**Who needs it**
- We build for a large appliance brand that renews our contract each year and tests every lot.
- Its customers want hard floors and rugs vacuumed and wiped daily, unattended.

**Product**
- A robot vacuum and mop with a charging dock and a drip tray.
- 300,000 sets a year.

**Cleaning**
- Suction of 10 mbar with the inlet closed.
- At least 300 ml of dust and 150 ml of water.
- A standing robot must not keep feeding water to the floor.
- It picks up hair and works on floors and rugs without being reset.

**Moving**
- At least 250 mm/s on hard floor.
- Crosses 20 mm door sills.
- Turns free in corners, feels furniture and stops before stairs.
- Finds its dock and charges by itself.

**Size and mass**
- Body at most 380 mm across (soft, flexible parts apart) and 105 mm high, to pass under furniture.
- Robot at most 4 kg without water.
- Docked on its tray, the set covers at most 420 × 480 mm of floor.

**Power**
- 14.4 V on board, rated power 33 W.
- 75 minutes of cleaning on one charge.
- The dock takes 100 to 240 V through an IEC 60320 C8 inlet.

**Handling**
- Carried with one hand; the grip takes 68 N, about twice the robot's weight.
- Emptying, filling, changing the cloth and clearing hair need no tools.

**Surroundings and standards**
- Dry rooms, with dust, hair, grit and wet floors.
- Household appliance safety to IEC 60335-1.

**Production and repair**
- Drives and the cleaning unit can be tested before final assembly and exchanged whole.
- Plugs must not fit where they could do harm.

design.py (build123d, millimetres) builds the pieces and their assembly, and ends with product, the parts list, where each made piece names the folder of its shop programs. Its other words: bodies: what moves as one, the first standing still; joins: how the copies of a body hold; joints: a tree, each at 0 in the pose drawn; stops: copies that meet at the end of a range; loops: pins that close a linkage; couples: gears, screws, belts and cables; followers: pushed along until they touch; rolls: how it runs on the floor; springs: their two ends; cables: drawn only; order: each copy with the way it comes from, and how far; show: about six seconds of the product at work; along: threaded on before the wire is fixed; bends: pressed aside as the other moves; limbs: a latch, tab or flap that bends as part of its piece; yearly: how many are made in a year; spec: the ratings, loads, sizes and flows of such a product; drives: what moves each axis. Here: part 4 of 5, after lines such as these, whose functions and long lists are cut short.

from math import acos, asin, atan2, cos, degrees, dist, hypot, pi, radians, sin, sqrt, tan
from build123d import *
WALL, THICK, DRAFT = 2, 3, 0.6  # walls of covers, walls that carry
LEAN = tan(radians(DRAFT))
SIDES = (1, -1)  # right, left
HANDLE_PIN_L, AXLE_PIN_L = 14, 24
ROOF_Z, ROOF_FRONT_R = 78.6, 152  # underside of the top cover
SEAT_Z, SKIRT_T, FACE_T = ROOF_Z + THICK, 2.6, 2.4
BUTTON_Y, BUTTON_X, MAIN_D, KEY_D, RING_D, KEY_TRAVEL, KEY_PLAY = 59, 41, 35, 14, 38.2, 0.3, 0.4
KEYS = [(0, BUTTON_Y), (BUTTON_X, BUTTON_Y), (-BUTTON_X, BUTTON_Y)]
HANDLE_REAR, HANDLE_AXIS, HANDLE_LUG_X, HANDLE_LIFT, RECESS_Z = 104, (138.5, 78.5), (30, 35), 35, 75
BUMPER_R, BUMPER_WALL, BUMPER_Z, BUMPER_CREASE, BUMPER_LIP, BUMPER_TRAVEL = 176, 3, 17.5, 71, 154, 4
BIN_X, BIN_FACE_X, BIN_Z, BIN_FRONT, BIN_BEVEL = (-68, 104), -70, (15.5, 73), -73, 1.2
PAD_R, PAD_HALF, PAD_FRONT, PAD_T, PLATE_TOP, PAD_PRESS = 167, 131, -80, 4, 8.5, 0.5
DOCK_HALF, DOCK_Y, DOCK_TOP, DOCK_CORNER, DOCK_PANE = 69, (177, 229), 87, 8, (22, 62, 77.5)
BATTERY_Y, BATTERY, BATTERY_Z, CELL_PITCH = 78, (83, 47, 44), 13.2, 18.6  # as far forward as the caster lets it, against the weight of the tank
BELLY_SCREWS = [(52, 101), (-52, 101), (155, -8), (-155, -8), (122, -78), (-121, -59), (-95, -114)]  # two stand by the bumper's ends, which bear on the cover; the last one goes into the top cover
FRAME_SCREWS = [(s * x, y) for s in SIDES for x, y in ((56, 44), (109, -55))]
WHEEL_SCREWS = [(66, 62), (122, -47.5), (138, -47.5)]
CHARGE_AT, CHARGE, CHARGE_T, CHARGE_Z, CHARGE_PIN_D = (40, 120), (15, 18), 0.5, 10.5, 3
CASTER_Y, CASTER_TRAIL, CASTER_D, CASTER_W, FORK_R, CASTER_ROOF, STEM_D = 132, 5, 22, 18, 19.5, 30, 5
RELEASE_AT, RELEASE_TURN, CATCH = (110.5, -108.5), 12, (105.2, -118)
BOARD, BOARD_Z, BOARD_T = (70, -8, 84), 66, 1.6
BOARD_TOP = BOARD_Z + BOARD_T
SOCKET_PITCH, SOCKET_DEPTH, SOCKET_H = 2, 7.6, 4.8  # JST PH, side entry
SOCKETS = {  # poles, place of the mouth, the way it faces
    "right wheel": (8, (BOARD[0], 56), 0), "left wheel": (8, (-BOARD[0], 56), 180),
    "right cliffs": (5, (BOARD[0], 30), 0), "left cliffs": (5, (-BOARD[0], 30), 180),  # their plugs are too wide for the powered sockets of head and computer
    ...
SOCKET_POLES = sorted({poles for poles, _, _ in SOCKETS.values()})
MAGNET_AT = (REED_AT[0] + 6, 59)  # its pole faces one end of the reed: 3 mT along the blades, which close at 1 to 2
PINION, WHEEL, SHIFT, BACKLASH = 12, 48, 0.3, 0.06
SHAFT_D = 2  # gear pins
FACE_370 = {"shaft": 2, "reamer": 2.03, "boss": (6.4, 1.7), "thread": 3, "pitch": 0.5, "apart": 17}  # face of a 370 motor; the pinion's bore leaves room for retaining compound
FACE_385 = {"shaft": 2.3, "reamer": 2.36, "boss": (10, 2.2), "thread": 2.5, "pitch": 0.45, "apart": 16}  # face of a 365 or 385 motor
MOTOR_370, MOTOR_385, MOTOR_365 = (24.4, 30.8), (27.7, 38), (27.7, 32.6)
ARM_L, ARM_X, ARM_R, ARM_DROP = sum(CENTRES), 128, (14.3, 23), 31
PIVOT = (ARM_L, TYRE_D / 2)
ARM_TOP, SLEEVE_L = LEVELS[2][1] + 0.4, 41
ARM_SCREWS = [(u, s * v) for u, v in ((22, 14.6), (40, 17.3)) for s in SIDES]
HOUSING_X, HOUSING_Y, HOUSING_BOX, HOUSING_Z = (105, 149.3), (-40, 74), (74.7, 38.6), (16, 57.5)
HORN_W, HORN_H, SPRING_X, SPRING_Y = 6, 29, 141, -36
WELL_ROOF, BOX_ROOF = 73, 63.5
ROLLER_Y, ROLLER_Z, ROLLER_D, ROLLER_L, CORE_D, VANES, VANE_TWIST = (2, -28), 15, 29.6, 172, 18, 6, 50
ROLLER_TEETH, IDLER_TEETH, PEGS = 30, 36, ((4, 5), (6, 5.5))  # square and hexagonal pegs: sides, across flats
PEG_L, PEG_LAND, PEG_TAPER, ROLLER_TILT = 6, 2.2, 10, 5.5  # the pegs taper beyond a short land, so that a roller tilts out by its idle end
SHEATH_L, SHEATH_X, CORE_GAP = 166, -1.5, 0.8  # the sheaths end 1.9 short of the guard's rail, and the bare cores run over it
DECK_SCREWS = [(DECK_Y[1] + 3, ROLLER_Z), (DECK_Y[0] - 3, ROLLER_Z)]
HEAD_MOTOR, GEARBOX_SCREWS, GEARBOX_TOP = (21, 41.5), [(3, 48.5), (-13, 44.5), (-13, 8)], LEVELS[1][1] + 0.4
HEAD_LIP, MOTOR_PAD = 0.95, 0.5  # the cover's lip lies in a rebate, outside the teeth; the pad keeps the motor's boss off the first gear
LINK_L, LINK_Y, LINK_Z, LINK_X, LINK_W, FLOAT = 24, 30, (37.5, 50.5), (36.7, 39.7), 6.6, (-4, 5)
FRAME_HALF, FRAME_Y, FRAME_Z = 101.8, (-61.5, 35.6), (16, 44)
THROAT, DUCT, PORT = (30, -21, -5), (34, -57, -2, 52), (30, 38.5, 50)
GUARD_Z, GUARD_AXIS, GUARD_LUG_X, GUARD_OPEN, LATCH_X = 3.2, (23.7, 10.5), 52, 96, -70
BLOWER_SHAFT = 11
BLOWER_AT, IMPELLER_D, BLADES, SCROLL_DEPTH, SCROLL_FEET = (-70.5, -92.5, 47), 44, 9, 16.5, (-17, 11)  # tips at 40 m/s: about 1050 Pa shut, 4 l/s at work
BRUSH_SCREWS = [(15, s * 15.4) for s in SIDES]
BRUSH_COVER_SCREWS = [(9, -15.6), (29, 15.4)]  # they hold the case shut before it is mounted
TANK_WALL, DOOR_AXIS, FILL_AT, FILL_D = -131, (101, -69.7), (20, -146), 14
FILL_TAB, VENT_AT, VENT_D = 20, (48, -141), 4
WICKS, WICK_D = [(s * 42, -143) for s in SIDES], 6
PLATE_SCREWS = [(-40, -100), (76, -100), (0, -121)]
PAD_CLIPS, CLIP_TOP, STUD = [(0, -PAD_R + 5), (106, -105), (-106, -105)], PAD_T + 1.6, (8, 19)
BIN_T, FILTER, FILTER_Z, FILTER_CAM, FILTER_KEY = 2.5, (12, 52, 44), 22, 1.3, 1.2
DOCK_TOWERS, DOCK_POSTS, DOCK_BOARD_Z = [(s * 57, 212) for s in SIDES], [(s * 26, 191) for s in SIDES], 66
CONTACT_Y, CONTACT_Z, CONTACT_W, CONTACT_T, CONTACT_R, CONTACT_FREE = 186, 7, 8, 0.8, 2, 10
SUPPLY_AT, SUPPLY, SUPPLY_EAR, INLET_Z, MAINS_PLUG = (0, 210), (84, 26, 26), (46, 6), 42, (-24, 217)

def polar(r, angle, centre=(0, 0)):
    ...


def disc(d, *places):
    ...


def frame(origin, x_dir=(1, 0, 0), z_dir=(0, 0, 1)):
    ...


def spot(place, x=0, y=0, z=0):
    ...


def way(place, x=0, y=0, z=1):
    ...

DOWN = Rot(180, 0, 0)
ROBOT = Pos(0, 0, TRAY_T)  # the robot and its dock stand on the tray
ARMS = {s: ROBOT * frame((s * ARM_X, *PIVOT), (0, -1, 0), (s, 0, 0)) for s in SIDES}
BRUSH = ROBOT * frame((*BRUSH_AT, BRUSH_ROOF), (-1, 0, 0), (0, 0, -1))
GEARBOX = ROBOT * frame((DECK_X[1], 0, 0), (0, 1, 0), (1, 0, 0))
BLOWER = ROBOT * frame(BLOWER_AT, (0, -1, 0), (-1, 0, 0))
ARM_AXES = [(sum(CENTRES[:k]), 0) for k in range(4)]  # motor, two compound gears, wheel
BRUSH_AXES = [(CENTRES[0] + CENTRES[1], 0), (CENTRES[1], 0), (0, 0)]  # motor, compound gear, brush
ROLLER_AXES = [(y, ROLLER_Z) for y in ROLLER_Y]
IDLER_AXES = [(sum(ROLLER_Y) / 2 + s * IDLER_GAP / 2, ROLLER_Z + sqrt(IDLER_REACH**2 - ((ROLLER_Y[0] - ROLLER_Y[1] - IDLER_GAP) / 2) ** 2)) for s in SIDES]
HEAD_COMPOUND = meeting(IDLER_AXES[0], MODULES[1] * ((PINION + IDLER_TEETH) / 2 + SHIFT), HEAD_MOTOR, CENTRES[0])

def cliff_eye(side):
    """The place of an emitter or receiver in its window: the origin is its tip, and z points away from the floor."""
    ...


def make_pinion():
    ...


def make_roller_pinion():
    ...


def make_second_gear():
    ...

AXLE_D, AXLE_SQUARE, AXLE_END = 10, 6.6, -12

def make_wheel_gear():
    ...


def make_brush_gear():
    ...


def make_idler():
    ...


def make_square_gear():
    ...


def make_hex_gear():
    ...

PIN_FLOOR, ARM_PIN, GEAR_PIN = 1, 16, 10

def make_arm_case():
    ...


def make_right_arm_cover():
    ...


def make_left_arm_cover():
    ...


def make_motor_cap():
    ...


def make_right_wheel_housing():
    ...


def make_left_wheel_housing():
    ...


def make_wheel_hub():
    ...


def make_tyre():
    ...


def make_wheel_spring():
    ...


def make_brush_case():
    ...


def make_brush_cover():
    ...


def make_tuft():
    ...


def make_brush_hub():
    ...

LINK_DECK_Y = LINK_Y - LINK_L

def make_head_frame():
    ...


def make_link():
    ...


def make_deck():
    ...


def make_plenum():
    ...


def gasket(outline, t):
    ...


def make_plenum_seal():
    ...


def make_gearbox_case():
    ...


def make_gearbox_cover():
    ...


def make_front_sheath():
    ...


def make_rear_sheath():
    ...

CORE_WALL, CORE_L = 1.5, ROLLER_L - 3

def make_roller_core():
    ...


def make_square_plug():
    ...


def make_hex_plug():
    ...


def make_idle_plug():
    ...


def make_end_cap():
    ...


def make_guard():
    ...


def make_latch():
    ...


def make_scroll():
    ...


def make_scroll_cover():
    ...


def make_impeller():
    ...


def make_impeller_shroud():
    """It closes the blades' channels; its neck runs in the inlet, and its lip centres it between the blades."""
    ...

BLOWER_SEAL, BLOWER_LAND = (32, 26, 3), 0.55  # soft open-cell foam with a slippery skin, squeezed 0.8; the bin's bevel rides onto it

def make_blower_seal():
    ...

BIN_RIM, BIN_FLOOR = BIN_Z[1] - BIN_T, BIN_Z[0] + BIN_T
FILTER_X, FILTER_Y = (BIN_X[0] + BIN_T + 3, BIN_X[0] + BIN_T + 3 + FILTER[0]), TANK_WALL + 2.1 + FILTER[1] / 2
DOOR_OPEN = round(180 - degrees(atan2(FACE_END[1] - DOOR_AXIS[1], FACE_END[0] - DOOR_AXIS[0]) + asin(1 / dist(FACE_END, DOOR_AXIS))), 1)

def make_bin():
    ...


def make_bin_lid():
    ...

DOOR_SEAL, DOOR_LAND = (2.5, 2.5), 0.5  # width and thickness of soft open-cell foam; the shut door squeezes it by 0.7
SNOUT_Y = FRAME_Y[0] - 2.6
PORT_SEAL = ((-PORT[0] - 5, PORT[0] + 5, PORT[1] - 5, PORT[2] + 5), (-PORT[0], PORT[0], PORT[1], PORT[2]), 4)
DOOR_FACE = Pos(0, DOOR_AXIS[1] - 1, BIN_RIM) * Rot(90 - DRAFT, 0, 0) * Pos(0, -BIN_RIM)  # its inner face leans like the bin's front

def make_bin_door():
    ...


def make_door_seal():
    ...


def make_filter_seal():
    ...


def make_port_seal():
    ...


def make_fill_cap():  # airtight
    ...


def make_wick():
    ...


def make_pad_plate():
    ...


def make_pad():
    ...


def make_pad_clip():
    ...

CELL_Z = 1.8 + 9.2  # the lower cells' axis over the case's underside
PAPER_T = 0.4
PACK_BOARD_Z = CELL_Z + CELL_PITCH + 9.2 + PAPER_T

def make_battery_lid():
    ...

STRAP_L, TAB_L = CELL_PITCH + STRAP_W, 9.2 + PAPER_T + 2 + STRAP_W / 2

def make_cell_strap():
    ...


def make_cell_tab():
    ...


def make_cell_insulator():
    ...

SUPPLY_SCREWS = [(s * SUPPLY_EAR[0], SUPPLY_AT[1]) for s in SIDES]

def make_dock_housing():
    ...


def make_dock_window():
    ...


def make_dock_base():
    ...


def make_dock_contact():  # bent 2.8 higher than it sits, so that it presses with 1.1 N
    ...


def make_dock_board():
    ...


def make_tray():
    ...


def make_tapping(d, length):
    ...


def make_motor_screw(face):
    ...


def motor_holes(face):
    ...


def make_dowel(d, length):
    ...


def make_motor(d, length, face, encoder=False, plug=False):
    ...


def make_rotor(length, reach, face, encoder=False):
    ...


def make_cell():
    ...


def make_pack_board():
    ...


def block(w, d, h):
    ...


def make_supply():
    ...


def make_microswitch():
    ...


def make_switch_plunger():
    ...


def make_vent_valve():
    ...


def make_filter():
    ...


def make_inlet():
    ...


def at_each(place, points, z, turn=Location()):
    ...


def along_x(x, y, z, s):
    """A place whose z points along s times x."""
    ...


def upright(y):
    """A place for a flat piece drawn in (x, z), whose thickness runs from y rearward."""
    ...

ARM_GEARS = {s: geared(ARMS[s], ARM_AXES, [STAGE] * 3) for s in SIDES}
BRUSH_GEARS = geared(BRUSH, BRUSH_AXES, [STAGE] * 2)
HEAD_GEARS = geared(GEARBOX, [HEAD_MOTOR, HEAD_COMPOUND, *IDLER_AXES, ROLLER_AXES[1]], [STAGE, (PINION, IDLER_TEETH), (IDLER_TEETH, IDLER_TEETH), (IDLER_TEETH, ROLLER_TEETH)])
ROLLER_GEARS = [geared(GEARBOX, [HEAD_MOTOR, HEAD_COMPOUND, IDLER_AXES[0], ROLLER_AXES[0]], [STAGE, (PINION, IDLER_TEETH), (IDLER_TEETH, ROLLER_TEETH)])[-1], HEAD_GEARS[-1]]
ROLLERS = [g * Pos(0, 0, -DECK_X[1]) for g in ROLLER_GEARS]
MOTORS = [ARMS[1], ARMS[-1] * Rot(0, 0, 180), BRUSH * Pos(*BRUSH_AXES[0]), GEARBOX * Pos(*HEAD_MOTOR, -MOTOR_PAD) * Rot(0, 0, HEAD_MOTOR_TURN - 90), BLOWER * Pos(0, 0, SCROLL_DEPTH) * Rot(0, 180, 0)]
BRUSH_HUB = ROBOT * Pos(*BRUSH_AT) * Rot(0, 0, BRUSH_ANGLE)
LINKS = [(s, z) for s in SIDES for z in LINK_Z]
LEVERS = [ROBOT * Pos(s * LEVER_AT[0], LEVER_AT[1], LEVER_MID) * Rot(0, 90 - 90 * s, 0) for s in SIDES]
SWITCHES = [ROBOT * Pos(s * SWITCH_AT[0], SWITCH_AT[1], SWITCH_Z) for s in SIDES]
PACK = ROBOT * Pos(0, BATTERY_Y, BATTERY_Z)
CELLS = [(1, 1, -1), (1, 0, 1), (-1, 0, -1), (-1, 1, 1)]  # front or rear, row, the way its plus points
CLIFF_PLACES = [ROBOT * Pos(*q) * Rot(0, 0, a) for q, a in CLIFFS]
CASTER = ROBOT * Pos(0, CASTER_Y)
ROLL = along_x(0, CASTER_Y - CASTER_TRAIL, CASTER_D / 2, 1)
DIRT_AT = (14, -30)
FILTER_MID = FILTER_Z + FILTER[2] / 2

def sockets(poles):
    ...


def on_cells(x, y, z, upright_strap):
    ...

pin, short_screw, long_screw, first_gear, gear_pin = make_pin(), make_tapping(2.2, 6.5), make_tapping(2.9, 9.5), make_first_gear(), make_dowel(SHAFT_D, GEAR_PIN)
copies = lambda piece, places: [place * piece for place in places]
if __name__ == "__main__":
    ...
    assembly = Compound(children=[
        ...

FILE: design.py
        PACK * make_battery_lid(),  # Battery lid-1
        *copies(make_cell(), [PACK * frame((-32.5 * s, y * CELL_PITCH / 2, CELL_Z + row * CELL_PITCH), (0, 1, 0), (s, 0, 0)) for y, row, s in CELLS]),  # Cell
        *copies(make_cell_strap(), [on_cells(-32.5, s * CELL_PITCH / 2, CELL_Z + CELL_PITCH / 2, True) for s in SIDES] + [on_cells(32.5, 0, CELL_Z, False)]),  # Cell strap
        *copies(make_cell_tab(), [on_cells(32.5, s * CELL_PITCH / 2, PACK_BOARD_Z + 2 - TAB_L / 2, True) for s in SIDES]),  # Cell tab
        PACK * Pos(0, 0, PACK_BOARD_Z - PAPER_T) * make_cell_insulator(),  # Cell insulator-1
        PACK * Pos(0, 0, PACK_BOARD_Z) * make_pack_board(),  # Protection board-1
        ROBOT * make_right_wheel_housing(),  # Right wheel housing-1
        ROBOT * make_left_wheel_housing(),  # Left wheel housing-1
        *copies(long_screw, at_each(ROBOT, [(s * x, y) for s in SIDES for x, y in WHEEL_SCREWS], HOUSING_Z[0], DOWN)),  # Module screw
        *copies(make_arm_case(), ARMS.values()),  # Arm case
        ARMS[1] * make_right_arm_cover(),  # Right arm cover-1
        ARMS[-1] * make_left_arm_cover(),  # Left arm cover-1
        *copies(make_tapping(2.2, 8), [place for s in SIDES for place in at_each(ARMS[s], ARM_SCREWS, ARM_TOP + WALL)]),  # Arm screw
        *copies(make_motor_cap(), [motor * Rot(0, 0, 180) for motor in MOTORS[:2]]),  # Motor cap
        *copies(make_dowel(4, 10), [ARMS[s] * Pos(0, 0, z) for s in SIDES for z in (HOUSING_X[1] - ARM_X - 10.2, HOUSING_BOX[0] - ARM_X + 0.3)]),  # Pivot pin
        *copies(make_motor(*MOTOR_370, FACE_370, encoder=True), MOTORS[:2]),  # Wheel motor
        *copies(make_rotor(MOTOR_370[1], 5.5, FACE_370, encoder=True), MOTORS[:2]),  # Wheel rotor
        *copies(make_motor_screw(FACE_370), [place for motor in MOTORS[:3] for place in at_each(motor, motor_holes(FACE_370), WALL)]),  # Motor screw
        *copies(make_motor_screw(FACE_385), at_each(MOTORS[3], motor_holes(FACE_385), WALL + MOTOR_PAD) + at_each(MOTORS[4], motor_holes(FACE_385), WALL)),  # Small motor screw
        *copies(make_pinion(), [ARM_GEARS[1][0], ARM_GEARS[-1][0], BRUSH_GEARS[0]]),  # Pinion
        HEAD_GEARS[0] * make_roller_pinion(),  # Roller pinion-1
        *copies(first_gear, [ARM_GEARS[1][1], ARM_GEARS[-1][1], BRUSH_GEARS[1], HEAD_GEARS[1]]),  # First gear
        *copies(make_second_gear(), [ARM_GEARS[s][2] for s in SIDES]),  # Second gear
        *copies(make_wheel_gear(), [ARM_GEARS[s][3] for s in SIDES]),  # Wheel gear
        *copies(make_dowel(SHAFT_D, ARM_PIN), [place for s in SIDES for place in at_each(ARMS[s], ARM_AXES[1:3], PIN_FLOOR)]),  # Arm gear pin
        *copies(make_wheel_hub(), [ARM_GEARS[s][3] for s in SIDES]),  # Wheel hub
        *copies(make_tyre(), [ARM_GEARS[s][3] for s in SIDES]),  # Tyre
        *copies(long_screw, [ARM_GEARS[s][3] * Pos(0, 0, AXLE_END - WALL) * DOWN for s in SIDES]),  # Wheel screw
        *copies(make_wheel_spring(), [ROBOT * Pos(s * SPRING_X, SPRING_Y, PIVOT[1] + HORN_H) * Rot(-90, 0, 0) for s in SIDES]),  # Wheel spring
        *copies(make_microswitch(), SWITCHES),  # Drop switch
        *copies(make_switch_plunger(), SWITCHES),  # Drop plunger
        BRUSH * make_brush_case(),  # Brush case-1
        BRUSH * make_brush_cover(),  # Brush cover-1
        *copies(make_tapping(2.2, 16), at_each(BRUSH, BRUSH_SCREWS, GEARBOX_TOP + WALL)),  # Brush case screw
        *copies(short_screw, at_each(BRUSH, BRUSH_COVER_SCREWS, GEARBOX_TOP + WALL)),  # Brush cover screw
        MOTORS[2] * make_motor(*MOTOR_370, FACE_370, plug=True),  # Brush motor-1
        MOTORS[2] * make_rotor(MOTOR_370[1], 5.5, FACE_370),  # Brush rotor-1
        *copies(gear_pin, [BRUSH * Pos(*BRUSH_AXES[1], PIN_FLOOR), *at_each(GEARBOX, [HEAD_COMPOUND, *IDLER_AXES], PIN_FLOOR)]),  # Gear pin
        BRUSH_GEARS[2] * make_brush_gear(),  # Brush gear-1
        BRUSH_HUB * make_brush_hub(),  # Brush hub-1
        *copies(make_tuft(), [BRUSH_HUB * Rot(0, 0, a) for a in (0, 120, 240)]),  # Tuft
        ROBOT * make_head_frame(),  # Head frame-1
        *copies(long_screw, at_each(ROBOT, FRAME_SCREWS, FRAME_Z[0], DOWN)),  # Frame screw
        ROBOT * make_deck(),  # Deck-1
        *copies(make_link(), [along_x(LINK_X[0] if s > 0 else -LINK_X[1], LINK_Y, z, 1) for s, z in LINKS]),  # Link
        *copies(pin, [along_x(s * (LINK_X[0] - 0.15), y, z, -s) for y in (LINK_Y, LINK_DECK_Y) for s, z in LINKS]),  # Link pin
        ROBOT * make_plenum(),  # Plenum-1
        upright(DUCT[1]) * make_plenum_seal(),  # Plenum seal-1
        ROBOT * Pos(*DIRT_AT, DUCT[3] - LEAN * (DIRT_AT[1] - DUCT[1])) * Rot(-DRAFT, 0, 0) * gasket(disc(20), 0.6),  # Dirt sensor-1
        GEARBOX * make_gearbox_case(),  # Gearbox case-1
        GEARBOX * make_gearbox_cover(),  # Gearbox cover-1
        *copies(short_screw, at_each(GEARBOX, GEARBOX_SCREWS, GEARBOX_TOP + WALL) + at_each(GEARBOX, DECK_SCREWS, WALL)),  # Gearbox screw
        MOTORS[3] * make_motor(*MOTOR_385, FACE_385),  # Roller motor-1
        MOTORS[3] * make_rotor(MOTOR_385[1], 5.5, FACE_385),  # Roller rotor-1
        *copies(make_idler(), HEAD_GEARS[2:4]),  # Idler
        ROLLER_GEARS[0] * make_square_gear(),  # Square gear-1
        ROLLER_GEARS[1] * make_hex_gear(),  # Hex gear-1
        *copies(make_roller_core(), ROLLERS),  # Roller core
        ROLLERS[0] * Pos(0, 0, SHEATH_X) * make_front_sheath(),  # Front sheath-1
        ROLLERS[1] * Pos(0, 0, SHEATH_X) * make_rear_sheath(),  # Rear sheath-1
        ROLLERS[0] * Pos(0, 0, CORE_L / 2) * make_square_plug(),  # Square plug-1
        ROLLERS[1] * Pos(0, 0, CORE_L / 2) * make_hex_plug(),  # Hex plug-1
        *copies(make_idle_plug(), [roller * DOWN * Pos(0, 0, CORE_L / 2) for roller in ROLLERS]),  # Idle plug
        *copies(make_end_cap(), [along_x(-ROLLER_L / 2 - 0.2, *q, -1) for q in ROLLER_AXES]),  # End cap
        ROBOT * make_guard(),  # Roller guard-1
        *copies(pin, [along_x(s * (GUARD_LUG_X - 0.15), *GUARD_AXIS, -s) for s in SIDES]),  # Guard pin
        along_x(LATCH_X, 0, 0, 1) * make_latch(),  # Guard latch-1
        BLOWER * make_scroll(),  # Scroll-1
        BLOWER * make_scroll_cover(),  # Scroll cover-1
        BLOWER * Pos(0, 0, -BLOWER_LAND) * DOWN * make_blower_seal(),  # Blower seal-1
        *copies(short_screw, at_each(ROBOT, [(BLOWER_AT[0] - 9, BLOWER_AT[1] - u) for u in SCROLL_FEET], FRAME_Z[0], DOWN)),  # Blower screw
        BLOWER * make_impeller(),  # Impeller-1
        BLOWER * make_impeller_shroud(),  # Impeller shroud-1
        MOTORS[4] * make_motor(*MOTOR_365, FACE_385),  # Blower motor-1
        MOTORS[4] * make_rotor(MOTOR_365[1], BLOWER_SHAFT, FACE_385),  # Blower rotor-1
        ROBOT * make_bin(),  # Bin-1

        ROBOT * make_bin_lid(),  # Bin lid-1
        ROBOT * make_bin_door(),  # Bin door-1
        ROBOT * DOOR_FACE * Pos(0, 0, DOOR_LAND) * make_door_seal(),  # Door seal-1
        upright(SNOUT_Y + PORT_SEAL[2]) * make_port_seal(),  # Port seal-1
        upright(DOOR_AXIS[1] + 1) * Pos(*MAGNET_AT) * gasket(disc(6), 3),  # Bin magnet-1
        ROBOT * Pos(sum(FILTER_X) / 2, FILTER_Y, FILTER_Z) * make_filter(),  # Filter-1
        along_x(BIN_X[0] + BIN_T + LEAN * (BIN_RIM - FILTER_MID), FILTER_Y, FILTER_MID, 1) * Rot(-DRAFT, 0, 0) * make_filter_seal(),  # Filter seal-1
        ROBOT * Pos(*FILL_AT, BIN_Z[1] - 2.5) * make_fill_cap(),  # Fill cap-1
        ROBOT * Pos(*VENT_AT, BIN_Z[1] - 1.2) * make_vent_valve(),  # Vent valve-1
        *copies(make_wick(), at_each(ROBOT, WICKS, PAD_T - 0.5)),  # Wick
        ROBOT * make_pad_plate(),  # Pad plate-1
        *copies(make_tapping(2.9, 8), at_each(ROBOT, PLATE_SCREWS, PLATE_TOP - WALL, DOWN)),  # Plate screw
        ROBOT * Pos(0, 0, -PAD_PRESS) * make_pad(),  # Pad-1
        *copies(make_pad_clip(), at_each(ROBOT, PAD_CLIPS, 0)),  # Pad clip
        Location() * make_tray(),  # Drip tray-1
        ROBOT * make_dock_base(),  # Dock base-1
        ROBOT * make_dock_housing(),  # Dock housing-1
        upright(DOCK_Y[0] + 2.7) * make_dock_window(),  # Dock window-1
        *copies(long_screw, at_each(ROBOT, DOCK_TOWERS, DOCK_TOP - 12 - WALL, DOWN)),  # Dock screw
        *copies(make_dock_contact(), at_each(ROBOT, [(s * CHARGE_AT[0], CONTACT_Y) for s in SIDES], CONTACT_Z)),  # Dock contact
        ROBOT * Pos(0, 0, DOCK_BOARD_Z) * make_dock_board(),  # Dock board-1
        *copies(short_screw, at_each(ROBOT, [(s * CHARGE_AT[0], CONTACT_Y) for s in SIDES], CONTACT_Z + CONTACT_T) + at_each(ROBOT, DOCK_POSTS, DOCK_BOARD_Z + BOARD_T)),  # Dock small screw
        ROBOT * Pos(*SUPPLY_AT, WALL) * make_supply(),  # Power supply-1
        *copies(make_tapping(2.9, 8), at_each(ROBOT, SUPPLY_SCREWS, 2 * WALL + SUPPLY_EAR[1])),  # Supply screw
        ROBOT * Pos(*MAINS_PLUG, WALL + SUPPLY[2]) * block(11.8, 8.5, 11),  # Mains plug-1
        ROBOT * frame((0, DOCK_Y[1] - LEAN * (INLET_Z - 7.5 - WALL), INLET_Z), (1, 0, 0), (0, 1, 0)) * make_inlet(),  # Mains inlet-1
    ])


# ================================================================ the product
def made(material, finish, **more):
    return {"material": material, "finish": finish, **more}


def bought(name, finish=None, grams=None, **more):
    return {"bought": name, **({"finish": finish} if finish else {}), **({"grams": grams} if grams else {}), **more}


def motor_pair(name, text, grams, face):
    holes = [{"male": False, "d": face["thread"], "pitch": face["pitch"], "from": [*q, 0], "to": [*q, -4]} for q in motor_holes(face)]
    return {f"{name} motor": bought(text, "zinc steel", grams, threads=holes), f"{name} rotor": bought(text, "steel")}


def c(name, *numbers):
    return [f"{name}-{n}" for n in numbers or (1,)]


def upto(name, last, first=1):
    return c(name, *range(first, last + 1))


BLACK, CHARCOAL, GLOSS, GREY, WHITE, GREEN = "#1b1b1d plastic", "#2b2b2e plastic", "#08080a plastic", "#6b6d70 plastic", "#e9e7df plastic", "#7ccb2b plastic"
POM, NYLON = "acetal (POM)", "PA6"
PIN = made("cold-heading steel C10C", "zinc steel", folder="pin")
PIECES = {
    "Chassis": made("PC-ABS", BLACK), "Top cover": made("PC-ABS", CHARCOAL), "Faceplate": made("PC-ABS", "#98989a paint"), "Centre panel": made("PC", GLOSS),
    "Camera window": made("PC", "clear"), "Handle": made("PC-ABS", CHARCOAL), "Main button": made("PC", "#3a3a3c paint"), "Small button": made("PC", GLOSS), "Light ring": made("PC", "#f2f4f6 plastic"),
    "Bottom cover": made("PC-ABS", BLACK), "Bumper": made("PC-ABS", CHARCOAL), "Bumper window": made("PC", GLOSS), "Bumper strip": made("PC-ABS", BLACK),
    "Turret lens": made("PC", "clear"), "Turret cap": made("PC", "#4a4a4d plastic"), "Bumper lever": made(POM, WHITE), "Return spring": made("spring steel", "steel"),
    "Cliff window": made("PC", "clear"), "Cliff holder": made("ABS", BLACK), "Eject spring": made("stainless spring steel 301", "steel", flexible=True), "Charging plate": made("brass C260", "nickel"), "Release button": made("PC-ABS", CHARCOAL),
    "Caster fork": made(POM, BLACK), "Caster stem": made("cold-heading steel C10C", "zinc steel"), "Caster roller": made(NYLON, BLACK),
    "Handle pin": made("cold-heading steel C10C", "zinc steel"), "Caster axle": made("cold-heading steel C10C", "zinc steel"), "Lever pin": PIN, "Link pin": PIN, "Guard pin": PIN,
    "Main board": made("FR4", "green"), "Heat plate": made("aluminium 5052-H32", "aluminium"),
    "Battery case": made("PC-ABS V0", "#b3d36a plastic"), "Battery lid": made("PC-ABS V0", "#b3d36a plastic"), "Cell insulator": made("card", "#4f7f6a card"),
    "Cell strap": made("nickel silver", "nickel silver"), "Cell tab": made("nickel silver", "nickel silver"),
    "Right wheel housing": made("PC-ABS", BLACK), "Left wheel housing": made("PC-ABS", BLACK), "Arm case": made("PA6-GF30", GREY), "Right arm cover": made("PA6-GF30", GREY), "Left arm cover": made("PA6-GF30", GREY),
    "Motor cap": made("PA6-GF30", GREY), "Pinion": made("brass C360", "brass"), "Roller pinion": made("brass C360", "brass"),
    "First gear": made(POM, WHITE), "Second gear": made(NYLON, WHITE), "Wheel gear": made(POM, WHITE),
    "Wheel hub": made("PC-ABS", BLACK), "Tyre": made("rubber NR", "#3c3d3f rubber"), "Wheel spring": made("spring steel", "steel"),
    "Brush case": made("PC-ABS", GREY), "Brush cover": made(POM, GREY), "Brush gear": made(NYLON, WHITE), "Brush hub": made("TPE", BLACK),
    "Head frame": made("PC-ABS", BLACK), "Deck": made("PC-ABS", BLACK), "Link": made(POM, BLACK), "Plenum": made("PC-ABS", BLACK), "Plenum seal": made("felt", "#55565a felt"),
    "Gearbox case": made("PA6-GF30", GREY), "Gearbox cover": made("PA6-GF30", GREY), "Idler": made(NYLON, WHITE), "Square gear": made(POM, WHITE), "Hex gear": made(POM, WHITE),
    "Roller core": made(POM, WHITE), "Front sheath": made("rubber EPDM", "#2f6b35 rubber"), "Rear sheath": made("rubber EPDM", "#7ccb2b rubber"),
    "Square plug": made(POM, WHITE), "Hex plug": made(POM, WHITE), "Idle plug": made(POM, WHITE), "End cap": made(NYLON, GREY),
    "Roller guard": made("PC-ABS", BLACK), "Guard latch": made("PC-ABS", GREEN, flexible=True),
    "Scroll": made("PC-ABS", BLACK), "Scroll cover": made("PC-ABS", BLACK), "Impeller": made("PA6-GF30", BLACK), "Impeller shroud": made("PA6-GF30", BLACK), "Blower seal": made("foam", "#222222 foam"),
    "Bin": made("PC", "#58585a plastic"), "Bin lid": made("PC", "#58585a plastic"), "Bin door": made("PC", "#58585a plastic"), "Door seal": made("foam", "#222222 foam"), "Port seal": made("foam", "#222222 foam"),
    "Filter seal": made("foam", "#222222 foam"),
    "Fill cap": made("silicone", "#2aa7e0 rubber"), "Wick": made("felt", "white felt"), "Pad plate": made("PC-ABS", BLACK), "Pad": made("felt", "#d9d9d9 felt"), "Pad clip": made("TPE", "#2aa7e0 plastic"),
    "Drip tray": made("copolyester", "clear"), "Dock base": made("ABS V0", CHARCOAL), "Dock housing": made("ABS V0", CHARCOAL), "Dock window": made("PC V0", GLOSS),
    "Dock contact": made("phosphor bronze", "nickel", flexible=True), "Dock board": made("FR4", "green"),
}
for name, piece in PIECES.items():
    piece.setdefault("folder", name.lower().replace(" ", "_"))
TACT, MICRO = "tact switch 6 x 6 x 5, 12 V 50 mA", "subminiature microswitch with overtravel plunger, 30 V 0.1 A"
PIECES |= {
    **{name: bought("TAPPING 2.9x9.5") for name in ("Top screw", "Bottom screw", "Module screw", "Wheel screw", "Frame screw", "Dock screw")},
    **{name: bought("TAPPING 2.2x6.5") for name in ("Strip screw", "Tracker screw", "Board screw", "Brush cover screw", "Gearbox screw", "Blower screw", "Dock small screw", "Eject screw")},
    "Computer screw": bought("TAPPING 2.2x9.5"), "Arm screw": bought("TAPPING 2.2x8"), "Brush case screw": bought("TAPPING 2.2x16"), "Plate screw": bought("TAPPING 2.9x8"), "Supply screw": bought("TAPPING 2.9x8"),
    "Motor screw": bought("ISO7045 M3x5"), "Small motor screw": bought("ISO7045 M2.5x5"),
    "Release pin": bought("ISO2338 4x40"), "Pivot pin": bought("ISO2338 4x10"), "Arm gear pin": bought("ISO2338 2x16"), "Gear pin": bought("ISO2338 2x10"),
    "Cell": bought("lithium-ion cell 18650, 3.6 V 1.8 Ah", "#3a78c2 paint", 44, material="steel DC01"),
    **motor_pair("Wheel", "brushed DC motor 370, 12 V 3 W, 5600 rpm, with Hall encoder", 62, FACE_370), **motor_pair("Brush", "brushed DC motor 370, 12 V 2 W, 5000 rpm, with 2-pole blade plug", 51, FACE_370),
    **motor_pair("Roller", "brushed DC motor 385, 14.4 V 11 W, 12000 rpm", 78, FACE_385), **motor_pair("Blower", "brushless DC motor 28 x 33 with built-in driver, limited to 1.8 A, 14.4 V 14 W, 17500 rpm, knurled shaft", 62, FACE_385),
    **{f"Socket {n}": bought(f"JST PH side-entry socket with keyed plug, {n} poles, 2 A", WHITE, round(0.2 * n, 1)) for n in SOCKET_POLES},
    "Wheel plug": bought("snap-in blind-mate plug, 8 poles, 3 A", BLACK, 2), "Wheel socket": bought("snap-in blind-mate socket, 8 poles, 3 A", BLACK, 2),
    "Head plug": bought("snap-in blind-mate plug, 4 poles, 3 A", BLACK, 1.2), "Head socket": bought("snap-in blind-mate socket, 4 poles, 3 A", BLACK, 1.2),
    "Brush socket": bought("snap-in blind-mate socket, 2 poles, 3 A", BLACK, 0.8), "Blower socket": bought("JST PH wire-to-wire socket with keyed plug, 2 poles, 2 A", WHITE, 0.4),
    "Bin sensor": bought("encased reed switch 14 x 3 x 3, 30 V 0.1 A", BLACK, 0.3), "Bin magnet": bought("MAGNET 6x3"), "Caster detent": bought("ORING 4x0.8"),
    "Battery connector": bought("battery blade connector, 4 poles, 5 A", BLACK, 2), "Protection board": bought("4S lithium protection module 14.4 V 6 A with thermistor and terminal block", "green", 12),
    "Key switch": bought(TACT, BLACK, 0.2), "Key plunger": bought(TACT, BLACK, 0.05), "Drop switch": bought(MICRO, BLACK, 0.6), "Drop plunger": bought(MICRO, WHITE, 0.1),
    "Camera": bought("VGA camera module 3.3 V 0.2 W", BLACK, 1), "Computer": bought("quad-core computer module with Wi-Fi, 5 V 2 W", "green", 12), "Speaker": bought("loudspeaker 28 mm, 8 ohm 1 W", BLACK, 7),
    "Dock receiver": bought("infrared receiver 38 kHz, 3.3 V", BLACK, 0.5), "Bump sensor": bought("slotted optical switch, 5 mm gap, 3.3 V", BLACK, 1),
    "Wall sensor": bought("reflective infrared sensor, side-looking, 3.3 V", BLACK, 0.7), "Homing receiver": bought("infrared receiver 38 kHz, side-looking, 3.3 V", BLACK, 0.4),
    "Cliff sensor": bought("phototransistor 3 mm with daylight filter, 940 nm, 20 degrees", BLACK, 0.1), "Cliff emitter": bought("infrared LED 3 mm, 940 nm, 20 degrees, 1.25 V 20 mA", "clear", 0.1),
    "Turret socket": bought("JST PH wire-to-wire socket with keyed plug, 3 poles, 2 A", WHITE, 0.6), "Charging pin": bought("spring-loaded contact pin 3 x 10 with knurled barrel and solder cup, 3 A", "brass", 0.5, material="brass C360"),
    "Vent valve": bought("silicone duckbill valve 4 mm, opens at 10 mbar", "#2aa7e0 rubber", 0.1, material="silicone"), "Mains plug": bought("JST VH header with keyed plug, 2 poles, 250 V 7 A", WHITE, 1.2),
    "Floor tracker": bought("optical flow sensor module 3.3 V", "green", 3), "Dirt sensor": bought("piezo disc 20 mm", "brass", 1),
    "Tuft": bought("nylon bristle tuft 40 mm", BLACK, 0.4, material="PA6", flexible=True), "Filter": bought("pleated high-efficiency filter 52 x 44 x 12, keyed frame with pull tab", "#d8d4c4 plastic", 12),
    "Power supply": bought("encapsulated mains module, class II, fused, 100-240 V to 20 V, current limited to 1.25 A", BLACK, 95), "Mains inlet": bought("snap-in IEC 60320 C8 inlet 250 V 2.5 A", BLACK, 4),
}

X, Y, Z = [1, 0, 0], [0, 1, 0], [0, 0, 1]
NX, NY, NZ = [-1, 0, 0], [0, -1, 0], [0, 0, -1]
BODIES, JOINTS, JOINS, COUPLES, STOPS = {"chassis": c("Chassis")}, [], [], [], []


def here(x=0, y=0, z=0):
    return spot(ROBOT, x, y, z)


def joint(name, kind, on, copies, at, axis, **more):
    BODIES[name] = copies
    JOINTS.append({"name": name, "type": kind, "on": on, "moves": name, "at": at, "axis": axis, **more})


def spins(name, on, copies, place, axis=None):
    joint(name, "hinge", on, copies, spot(place, z=4), axis or way(place))


def join(how, piece, *others):
    JOINS.extend([piece, other, how] for group in others for other in group)


def gears(follows, drive, ratio, follower, driver):
    COUPLES.append({"follows": follows, "drive": drive, "ratio": ratio, "between": [follower, driver]})


def stop(name, at, *pair):
    STOPS.append({"joint": name, "at": at, "between": list(pair)})


REDUCTION = -WHEEL / PINION
SIDE_NAMES = {1: ("right", 1), -1: ("left", 2)}
for s, (side, n) in SIDE_NAMES.items():
    housing, cover, case = f"{side.title()} wheel housing-1", f"{side.title()} arm cover-1", f"Arm case-{n}"
    pair, four = (2 * n - 1, 2 * n), range(4 * n - 3, 4 * n + 1)
    joint(f"{side} arm", "hinge", "chassis", [case, cover, *c("Motor cap", n), *c("Wheel motor", n), *c("Motor screw", *pair), *c("Arm screw", *four), *c("Arm gear pin", *pair), *c("Pivot pin", *pair)],
          spot(ARMS[s]), X, range=[0, ARM_DROP], lifted=True)
    stop(f"{side} arm", 0, cover, housing)
    stop(f"{side} arm", ARM_DROP, cover, housing)
    train = [(f"{side} motor", c("Pinion", n) + c("Wheel rotor", n)), (f"{side} first gear", c("First gear", n)), (f"{side} second gear", c("Second gear", n)),
             (f"{side} wheel", c("Wheel gear", n) + c("Wheel hub", n) + c("Tyre", n) + c("Wheel screw", n))]
    for (name, members), place in list(zip(train, ARM_GEARS[s]))[::-1]:
        spins(name, f"{side} arm", members, place, NX)
    for fast, slow in list(zip(train, train[1:]))[::-1]:
        gears(fast[0], slow[0], REDUCTION, fast[1][0], slow[1][0])
    joint(f"{side} drop switch", "slide", "chassis", c("Drop plunger", n), spot(SWITCHES[n - 1]), Z, range=[-1, 0.5])
    join("weld", case, c("Motor cap", n))
    join("press", cover, c("Pivot pin", pair[0]))
    join("press", f"Motor cap-{n}", c("Pivot pin", pair[1]))
    join("glue", f"Pinion-{n}", c("Wheel rotor", n))
    join("press", f"Tyre-{n}", c("Wheel hub", n))
    join("glue", housing, c("Drop switch", n))
    join("snap", f"Wheel plug-{n}", [housing])

# side brush
spins("side brush", "chassis", c("Brush gear") + c("Brush hub") + upto("Tuft", 3), BRUSH_GEARS[2], Z)
spins("brush gear", "chassis", c("First gear", 3), BRUSH_GEARS[1], Z)
spins("brush motor", "chassis", c("Pinion", 3) + c("Brush rotor"), BRUSH_GEARS[0], Z)
gears("brush gear", "side brush", REDUCTION, "First gear-3", "Brush gear-1")
gears("brush motor", "brush gear", REDUCTION, "Pinion-3", "First gear-3")
join("glue", "Pinion-3", c("Brush rotor"))
join("overmould", "Brush hub-1", upto("Tuft", 3))
join("snap", "Brush hub-1", c("Brush gear"))

# cleaning head: the deck floats on four links
FLOAT_RANGE = [round(degrees(asin(v / LINK_L)), 2) for v in FLOAT]
LINK_NAMES = ["head float", "right upper link", "left lower link", "left upper link"]
for k, (s, z) in enumerate(LINKS):
    joint(LINK_NAMES[k], "hinge", "chassis", c("Link", k + 1), here(s * sum(LINK_X) / 2, LINK_Y, z), NX, **({"range": FLOAT_RANGE, "holds_by": "load", "lifted": True} if k == 0 else {}))
joint("deck", "hinge", "head float", c("Deck") + upto("Link pin", 8, 5) + c("Plenum") + c("Plenum seal") + c("Dirt sensor") + c("Gearbox case") + c("Gearbox cover") + upto("Gearbox screw", 5)
      + c("Roller motor") + c("Small motor screw", 1, 2) + c("Gear pin", 2, 3, 4) + c("End cap", 1, 2) + c("Guard pin", 1, 2), here(sum(LINK_X) / 2, LINK_DECK_Y, LINK_Z[0]), NX)
LOOPS = [{"between": [name, "deck"], "at": here(s * sum(LINK_X) / 2, LINK_DECK_Y, z), "axis": X} for name, (s, z) in list(zip(LINK_NAMES, LINKS))[1:]]
stop("head float", FLOAT_RANGE[0], "Link-1", "Head frame-1")
stop("head float", FLOAT_RANGE[1], "Deck-1", "Chassis-1")
for k, (name, shape) in enumerate((("front", "Square"), ("rear", "Hex"))):
    spins(f"{name} roller", "deck", c(f"{shape} gear") + c(f"{shape} plug") + c("Roller core", k + 1) + c(f"{name.title()} sheath") + c("Idle plug", k + 1), ROLLER_GEARS[k], NX)
    spins(f"{name} idler", "deck", c("Idler", k + 1), HEAD_GEARS[2 + k], NX)
    join("weld", f"Roller core-{k + 1}", c(f"{shape} plug"), c("Idle plug", k + 1))
    join("press", f"Roller core-{k + 1}", c(f"{name.title()} sheath"))
spins("head gear", "deck", c("First gear", 4), HEAD_GEARS[1], NX)
spins("roller motor", "deck", c("Roller pinion") + c("Roller rotor"), HEAD_GEARS[0], NX)
gears("front idler", "front roller", -ROLLER_TEETH / IDLER_TEETH, "Idler-1", "Square gear-1")
gears("rear idler", "front idler", -1, "Idler-2", "Idler-1")
gears("rear roller", "rear idler", -IDLER_TEETH / ROLLER_TEETH, "Hex gear-1", "Idler-2")
gears("head gear", "front idler", -IDLER_TEETH / PINION, "First gear-4", "Idler-1")
gears("roller motor", "head gear", REDUCTION, "Roller pinion-1", "First gear-4")
joint("guard", "hinge", "deck", c("Roller guard") + c("Guard latch"), here(0, *GUARD_AXIS), X, range=[0, GUARD_OPEN], after={"latch": 8}, lifted=True, holds_by=["Guard latch-1", "Deck-1"])
stop("guard", 0, "Roller guard-1", "Deck-1")
stop("guard", GUARD_OPEN, "Roller guard-1", "Deck-1")
spins("blower", "chassis", c("Impeller") + c("Impeller shroud") + c("Blower rotor"), BLOWER * Pos(0, 0, 8), X)
join("glue", "Roller pinion-1", c("Roller rotor"))
join("snap", "Head plug-1", c("Head frame"))
join("press", "Head frame-1", upto("Link pin", 4))
join("press", "Deck-1", upto("Link pin", 8, 5), c("Guard pin", 1, 2))
join("weld", "Deck-1", c("Plenum"))
join("glue", "Plenum-1", c("Plenum seal"), c("Dirt sensor"))
join("weld", "Roller guard-1", c("Guard latch"))
join("press", "Impeller-1", c("Blower rotor"))
join("weld", "Impeller-1", c("Impeller shroud"))
join("weld", "Scroll-1", c("Scroll cover"))
join("glue", "Scroll cover-1", c("Blower seal"))

# caster, bumper, handle and buttons
joint("caster swivel", "hinge", "chassis", c("Caster fork") + c("Caster stem") + c("Caster detent") + c("Caster axle"), spot(CASTER, z=CASTER_ROOF + 7), Z)  # it also pulls out for cleaning
joint("caster", "hinge", "caster swivel", c("Caster roller"), spot(ROLL), NX)
join("press", "Caster fork-1", c("Caster stem"), c("Caster axle"))
# the bumper floats: it also yaws and yields 3 to either side, which tells left from right; only its straight stroke is a joint
joint("bumper", "slide", "chassis", c("Bumper") + c("Bumper window") + c("Bumper strip") + upto("Strip screw", 10) + c("Turret lens") + c("Turret cap") + c("Dock receiver"), here(0, 148, BUMPER_Z - 1), NY, range=[0, BUMPER_TRAVEL])
stop("bumper", 0, "Bumper strip-1", "Chassis-1")
stop("bumper", BUMPER_TRAVEL, "Bumper strip-1", "Chassis-1")
for s, (side, n) in SIDE_NAMES.items():
    joint(f"{side} lever", "hinge", "chassis", c("Bumper lever", n), spot(LEVERS[n - 1]), [0, 0, s], range=[-1, 10])
join("glue", "Bumper-1", c("Bumper window"))
join("glue", "Turret lens-1", c("Dock receiver"))
join("weld", "Turret lens-1", c("Turret cap"), c("Bumper"))
joint("handle", "hinge", "chassis", c("Handle") + c("Handle pin", 1, 2), here(0, *HANDLE_AXIS), NX, range=[0, HANDLE_LIFT], holds_by="hand")
stop("handle", 0, "Handle-1", "Top cover-1")
stop("handle", HANDLE_LIFT, "Handle-1", "Top cover-1")
join("press", "Handle-1", c("Handle pin", 1, 2))
# a button rests on its plunger and its flange keeps it in; the play over the flange is counted in the range
for n, (name, button, over) in enumerate((("clean button", "Main button-1", "Light ring-1"), ("spot button", "Small button-1", "Centre panel-1"), ("dock button", "Small button-2", "Centre panel-1")), 1):
    joint(name, "slide", "chassis", [button, f"Key plunger-{n}"], here(*KEYS[n - 1], SEAT_Z), NZ, range=[-KEY_PLAY, KEY_TRAVEL], holds_by=[f"Key plunger-{n}", f"Key switch-{n}"])
    stop(name, -KEY_PLAY, button, over)
    stop(name, KEY_TRAVEL, f"Key plunger-{n}", f"Key switch-{n}")
    join("rests", button, c("Key plunger", n))

# bin
BIN_OUT, CATCH_LIFT = 110, 6
EMPTYING = {"release": RELEASE_TURN, "bin": BIN_OUT + 130, "door catch": CATCH_LIFT, "upper catch": CATCH_LIFT}
joint("release", "hinge", "chassis", c("Release button"), here(*RELEASE_AT, 33), Z, range=[0, RELEASE_TURN])
stop("release", 0, "Release button-1", "Chassis-1")
stop("release", RELEASE_TURN, "Release button-1", "Chassis-1")
joint("bin", "slide", "chassis", c("Bin") + c("Bin lid") + c("Filter seal") + c("Fill cap") + c("Vent valve") + c("Wick", 1, 2) + c("Pad plate") + upto("Plate screw", 3) + c("Pad") + upto("Pad clip", 3),
      here(18, -110, 45), NY, range=[0, BIN_OUT], comes_out=True, after={"release": RELEASE_TURN}, holds_by=["Release button-1", "Bin-1"])
joint("bin door", "hinge", "bin", c("Bin door") + c("Door seal") + c("Port seal") + c("Bin magnet"), here(*DOOR_AXIS, 44), NZ, range=[0, DOOR_OPEN], after=EMPTYING, holds_by=["Bin door-1", "Bin-1"])
joint("filter", "slide", "bin", c("Filter"), here(sum(FILTER_X) / 2, BIN_FRONT - 30, 44), Y, range=[0, 60], comes_out=True, after=EMPTYING | {"bin door": DOOR_OPEN})
stop("bin door", 0, "Bin door-1", "Bin-1")
stop("bin door", DOOR_OPEN, "Bin door-1", "Bin-1")
join("weld", "Bin-1", c("Bin lid"))
join("press", "Bin-1", c("Wick", 1, 2))
join("snap", "Fill cap-1", c("Bin lid"))
join("press", "Bin lid-1", c("Vent valve"))
join("glue", "Bin-1", c("Filter seal"))
join("glue", "Bin door-1", c("Door seal"), c("Port seal"), c("Bin magnet"))
join("sew", "Pad-1", upto("Pad clip", 3))
JOINS += [[clip, "Pad plate-1", "snap"] for clip in upto("Pad clip", 3)]

joint("dock", "slide", "chassis", c("Drip tray") + c("Dock base") + c("Dock housing") + c("Dock window") + c("Dock screw", 1, 2) + c("Dock contact", 1, 2) + c("Dock board") + upto("Dock small screw", 4) + c("Power supply") + c("Supply screw", 1, 2) + c("Mains inlet") + c("Mains plug"),
      here(0, DOCK_Y[0], 0), Y, range=[0, 520], loose=True)
join("rests", "Dock base-1", c("Drip tray"))
join("weld", "Dock housing-1", c("Dock window"))
join("snap", "Mains inlet-1", c("Dock housing"))
join("solder", "Power supply-1", c("Mains plug"))

# what is fixed to the chassis
ALL_SOCKETS = [copy for n in SOCKET_POLES for copy in upto(f"Socket {n}", len(sockets(n)))]
join("press", "Chassis-1", c("Lever pin", 1, 2), c("Charging pin", 1, 2))
join("weld", "Chassis-1", upto("Cliff window", 6))
MODULE_SOCKETS = c("Wheel socket", 1, 2) + c("Head socket") + c("Brush socket")
JOINS += [[socket, "Chassis-1", "snap"] for socket in MODULE_SOCKETS]
JOINS += [[f"Cliff holder-{n}", f"{name}-{n}", "glue"] for n in range(1, 7) for name in ("Cliff window", "Cliff sensor", "Cliff emitter")]
join("glue", "Chassis-1", c("Camera"), c("Speaker"), c("Bump sensor", 1, 2), upto("Wall sensor", 7), c("Homing receiver", 1, 2), c("Turret socket"), c("Bin sensor"), c("Blower socket"))
JOINS += [[cover, "Top cover-1", "snap"] for cover in c("Faceplate") + c("Centre panel")]
join("glue", "Centre panel-1", c("Camera window"))
join("solder", "Main board-1", ALL_SOCKETS, c("Battery connector"), upto("Key switch", 3))
join("weld", "Battery case-1", c("Battery lid"))
for strap, cells in (("Cell strap-1", (1, 2)), ("Cell strap-2", (3, 4)), ("Cell strap-3", (2, 3)), ("Cell tab-1", (1,)), ("Cell tab-2", (4,))):
    join("weld", strap, c("Cell", *cells))
join("solder", "Protection board-1", c("Cell tab", 1, 2))
join("glue", "Protection board-1", c("Cell insulator"))


def put(copies, direction=None, travel=20, **more):
    return {"put": copies, **({"from": direction, "travel": travel} if direction else {}), **more}


def group(name, *steps):
    return {"group": name, "steps": list(steps)}


def one_by_one(copies, direction, travel=20):
    return [put([copy], direction, travel) for copy in copies]


def wheel_module(s):
    side, n = SIDE_NAMES[s]
    out, inward, pair = [s, 0, 0], [-s, 0, 0], (2 * n - 1, 2 * n)
    return [group(f"{side} wheel", put(c("Wheel hub", n)), put(c("Tyre", n), out, 25)),
            group(f"{side} arm", put(c("Arm case", n)), put(c("Wheel motor", n) + c("Wheel rotor", n), inward, 55), put(c("Motor screw", *pair), out), put(c("Pinion", n), out),
                  put(c("Arm gear pin", *pair), out), put(c("First gear", n), out), put(c("Second gear", n), out), put(c("Wheel gear", n), out, 35), put(c(f"{side.title()} arm cover"), out),
                  put(upto("Arm screw", 4 * n, 4 * n - 3), out), put(c("Motor cap", n), inward), put([f"@{side} wheel"], inward, 45), put(c("Wheel screw", n), inward, 40)),
            group(f"{side} module", put(c(f"{side.title()} wheel housing")), put([f"@{side} arm"], NZ, 70), put(c("Pivot pin", pair[0]), out), put(c("Pivot pin", pair[1]), inward),
                  put(c("Drop switch", n) + c("Drop plunger", n), Z), put(c("Wheel plug", n), Z), put(c("Wheel spring", n), Z))]


def roller(k, name, shape):
    return group(f"{name} roller", put(c("Roller core", k)), put(c(f"{name.title()} sheath"), X, ROLLER_L), put(c(f"{shape} plug"), X), put(c("Idle plug", k), NX), put(c("End cap", k), NX))


def roller_in(name, y):
    """As the owner fits it: peg first, then the idle end is swung up."""
    tilt = {"at": here(ROLLER_L / 2 + (PEG_LAND + 0.5) / 2, y, ROLLER_Z), "axis": NY, "angle": ROLLER_TILT}
    return put([f"@{name} roller"], turn=tilt, path=[[-7, 0, -round(7 * tan(radians(ROLLER_TILT)), 2)], [0, 0, -35]])


ORDER = [
    *(group(f"cliff {n}", put(c("Cliff holder", n)), put(c("Cliff sensor", n) + c("Cliff emitter", n), way(place, 0, -1, 0), 8)) for n, place in enumerate(CLIFF_PLACES, 1)),
    *wheel_module(1), *wheel_module(-1),
    group("brush drive", put(c("Brush case")), put(c("Brush motor") + c("Brush rotor"), Z), put(c("Motor screw", 5, 6), NZ), put(c("Pinion", 3), NZ), put(c("Gear pin"), NZ),
          put(c("First gear", 3), NZ), put(c("Brush gear"), NZ), put(c("Brush cover"), NZ), put(c("Brush cover screw", 1, 2), NZ)),
    group("brush", put(upto("Tuft", 3)), put(c("Brush hub"), in_place="poured")),
    roller(1, "front", "Square"), roller(2, "rear", "Hex"),
    group("gearbox", put(c("Gearbox case")), put(c("Roller motor") + c("Roller rotor"), NX), put(c("Small motor screw", 1, 2), X), put(c("Roller pinion"), X), put(c("Gear pin", 2, 3, 4), X),
          *one_by_one(c("First gear", 4) + c("Idler", 1, 2) + c("Square gear") + c("Hex gear") + c("Gearbox cover"), X), put(upto("Gearbox screw", 3), X)),
    group("guard", put(c("Roller guard")), put(c("Guard latch"), Z, 25)),
    group("plenum", put(c("Plenum")), put(c("Plenum seal"), NY), put(c("Dirt sensor"), Z)),
    group("deck", put(c("Deck")), put(["@plenum"], Z, 30), put(["@gearbox"], X, 50), put(c("Gearbox screw", 4, 5), X), roller_in("front", ROLLER_Y[0]), roller_in("rear", ROLLER_Y[1]),
          put(["@guard"], NZ, 30), put(c("Guard pin", 1), NX, 12), put(c("Guard pin", 2), X, 12)),
    group("impeller", put(c("Impeller")), put(c("Impeller shroud"), X)),
    group("blower", put(c("Scroll")), put(c("Blower motor") + c("Blower rotor"), NX), put(c("Small motor screw", 3, 4), X), put(["@impeller"], X), put(c("Scroll cover"), X), put(c("Blower seal"), X)),
    group("head", put(c("Head frame")), put(["@deck"], Z, 60),
          *(step for k, (s, _) in enumerate(LINKS, 1) for step in (put(c("Link", k), path=[[-8 * s, 0, 0], [0, 0, 30]]), put(c("Link pin", k, k + 4), path=[[-12 * s, 0, 0], [0, 0, 30]]))),
          put(c("Head plug"), Z), put(["@blower"], Z, 45), put(c("Blower screw", 1, 2), NZ)),
    group("cell block", put(c("Cell", 2)), put(c("Cell", 3), NY), put(c("Cell", 1), Z), put(c("Cell", 4), Z), put(c("Cell strap", 1, 2), NX), put(c("Cell strap", 3), X), put(c("Cell insulator"), Z), put(c("Protection board"), Z), put(c("Cell tab", 1, 2), X)),
    group("battery", put(c("Battery case")), put(["@cell block"], Z, 50), put(c("Battery lid"), Z)),
    group("board", put(c("Main board")), put(ALL_SOCKETS, Z), *(put(c("Key switch", n) + c("Key plunger", n), Z) for n in (1, 2, 3)), put(c("Battery connector"), NZ)),
    group("caster", put(c("Caster fork")), put(c("Caster stem"), NZ, 45), put(c("Caster detent"), Z), put(c("Caster roller"), NZ, 25), put(c("Caster axle"), X, 35)),
    group("bumper", put(c("Bumper")), put(c("Bumper window"), Y, 130), put(c("Turret lens"), Z), put(c("Turret cap"), Z), put(c("Dock receiver"), NZ)),
    group("panel", put(c("Centre panel")), put(c("Camera window"), Z)),
    group("door", put(c("Bin door")), put(c("Door seal"), NY), put(c("Port seal"), Y), put(c("Bin magnet"), Y)),
    group("pad", put(c("Pad")), put(upto("Pad clip", 3), Z)),
    group("bin", put(c("Bin")), put(c("Filter seal"), path=[[3, 0, 0], [0, 0, 60]]), put(c("Filter"), Z, 60), put(["@door"], Z, 60), put(c("Bin lid"), Z), put(c("Fill cap"), Z), put(c("Vent valve"), Z), put(c("Pad plate"), NZ), put(upto("Plate screw", 3), NZ), put(c("Wick", 1, 2), NZ), put(["@pad"], NZ)),
    group("dock top", put(c("Dock housing")), put(c("Dock window"), NY), put(c("Mains inlet"), Y)),
    group("dock", put(c("Dock base")), put(c("Power supply"), Z, 80), put(c("Supply screw", 1, 2), Z, 80), put(c("Mains plug"), Z), put(c("Dock contact", 1, 2), path=[[0, 3, 0], [0, 0, 80]]), put(c("Dock small screw", 1, 2), Z, 80), put(c("Dock board"), Z), put(c("Dock small screw", 3, 4), Z),
          put(["@dock top"], Z, 90), put(c("Dock screw", 1, 2), NZ, 90)),

    put(c("Chassis")), put(upto("Cliff window", 6), Z, 70), *(put([f"@cliff {n}"], Z, 70) for n in range(1, 7)), put(upto("Wall sensor", 7) + c("Homing receiver", 1, 2) + c("Turret socket"), Z, 35),
    put(c("Charging pin", 1, 2), Z, 60), put(c("Eject spring"), Z, 55), put(c("Eject screw"), Z),
    put(c("Bump sensor", 1, 2), Z, 60), put(c("Bumper lever", 1, 2), path=[[0, 0, 0.3], [0, 4.7, 0], [0, 0, 60]]), put(c("Lever pin", 1, 2), Z, 60), put(c("Release pin"), Z, 60), put(c("Release button"), Z, 60), put(upto("Return spring", 3), Z, 60),
    put(c("Floor tracker"), Z, 50), put(c("Tracker screw", 1, 2), Z, 50), put(c("Bin sensor"), Z), put(c("Blower socket"), Z, 60), put(MODULE_SOCKETS, NZ, 70), put(c("Speaker"), Z), put(c("Camera"), Z),
    put(c("Computer"), Z), put(c("Heat plate"), Z), put(c("Computer screw", 1, 2), Z), put(["@board"], Z, 30), put(upto("Board screw", 6), Z),
    put(c("Top cover"), Z, 70), put(upto("Top screw", 4), Z), put(c("Main button") + c("Small button", 1, 2), Z), put(c("Light ring"), Z), put(["@panel"], Z),
    put(c("Handle"), Z), put(c("Handle pin", 1), path=[[HANDLE_PIN_L + 1, 0, 0], [0, 20, 0]]), put(c("Handle pin", 2), path=[[-HANDLE_PIN_L - 1, 0, 0], [0, 20, 0]]), put(c("Faceplate"), Z),
    put(["@head"], NZ, 80), put(upto("Frame screw", 4), NZ), put(["@right module"], NZ, 80), put(["@left module"], NZ, 80), put(upto("Module screw", 6), NZ),
    put(["@brush drive"], NZ, 60), put(c("Brush case screw", 1, 2), NZ), put(["@bumper"], Z, 90), put(c("Bumper strip"), NZ), put(upto("Strip screw", 10), NZ),
    put(["@battery"], NZ, 60), put(c("Charging plate", 1, 2), NZ), put(c("Bottom cover"), NZ, 30), put(upto("Bottom screw", len(BELLY_SCREWS)), NZ), put(["@brush"], NZ), put(["@caster"], NZ, 35),
    put(["@bin"], NY, BIN_OUT + 10), put(["@dock"], Y, 90), put(c("Drip tray"), NZ),
]


def lead(d, colour, *route):
    """A lead along straight runs with bends of four diameters; a name among the corners says which body carries those that follow."""
    body, corners = "chassis", []
    for item in route:
        if isinstance(item, str):
            body = item
        else:
            corners.append((body, Vector(here(*item))))
    runs = [(q - p).normalized() for (_, p), (_, q) in zip(corners, corners[1:])]
    through = [(*corners[0], runs[0])]
    for k, (body, p) in enumerate(corners[1:-1]):
        reach = min(4 * d * tan(radians(runs[k].get_angle(runs[k + 1])) / 2), *((p - corners[n][1]).length * (0.95 if n in (0, len(runs)) else 0.48) for n in (k, k + 2)))
        through += [(body, p - runs[k] * reach, runs[k])] * (corners[k][0] == body) + [(body, p + runs[k + 1] * reach, runs[k + 1])]
    through.append((*corners[-1], runs[-1]))
    return {"d": d, "finish": f"{colour} rubber", "through": [[body, [round(v, 2) for v in p], [round(v, 3) for v in run]] for body, p, run in through]}


LEAD_Z, PLUG_LEAD_Z, OVER_WELL = BOARD_TOP + SOCKET_H / 2, HOUSING_Z[1] + 2.6, (WELL_ROOF + THICK + ROOF_Z) / 2


def into(name, across=0.0, run=14):
    """The last two corners of a lead that ends in a plug of the main board."""
    _, mouth, facing = SOCKETS[name]
    side = (0, across) if facing % 180 == 0 else (across, 0)
    return [(*polar(2 + r, facing, (mouth[0] + side[0], mouth[1] + side[1])), LEAD_Z) for r in (run, 0)]


# Rails: PACK 14.4 V from the 4S battery through its protection module, the blade connector, a 5 A fuse and a shunt, by which the controller keeps the total draw within 33 W; DOCK 20 V 1.25 A from the mains module, through the dock board,
#   the two contacts, the charging plates and their spring pins to the charger chip (16.8 V, 1 A). 5 V 3 A and 3.3 V 1 A are made from PACK or DOCK, whichever is higher, so a flat robot wakes on its dock.
#   Both are off, and the pack gives under 0.1 mA, until the clean key or the dock starts them; the controller holds them on, and lets go when it is idle or the pack is low.
# Wheel motors: one DRV8871 each, limited to 1.4 A; motor, Hall encoder and drop switch share the 8-pole wheel socket. A hanging wheel, or the clean key, stops all drives.
# Roller and side brush motors: one DRV8870 each, limited to 1.8 A and 0.33 A; the controller reads their shunts, and stops and reverses on a jam. The dirt sensor shares the head socket.
# Blower: a MOSFET and a resettable fuse; its own driver limits it to 1.8 A. No motor draws more than its 2 A plugs bear.
# Wheel modules, head and side brush drive plug into the chassis as they are seated; the blower's plug is reached from below. No bin, no start: the reed switch, by the bin socket.
# Infrared: the emitters run in strings of two or three from a pulsed 5 V rail
# 3.3 V: both homing receivers by the beacon socket, and the turret's receiver by way of its own plug behind the bumper, with a loop to hang the bumper by; floor tracker by its own socket.
# 5 V: computer (with the camera on its flat cable), amplifier and speaker, light ring.
# Mains: the inlet's leads are long enough to plug into the supply with the dock's housing held above its base.
CLIFF_FORK = 33  # where a cliff sensor's sheath ends, and its cores part for emitter and receiver
CABLES = [lead(0.6, colour, *(spot(ROBOT.inverse() * place * cliff_eye(s), y=v, z=z) for z in (6.4, 9)), *(spot(ROBOT.inverse() * place, 0.35 * s, v / 3, CLIFF_FORK - z) for z in (2, 0)))
          for place in CLIFF_PLACES for s, plus in ((1, "white"), (-1, "red")) for v, colour in ((1.05, plus), (-1.05, "black"))]
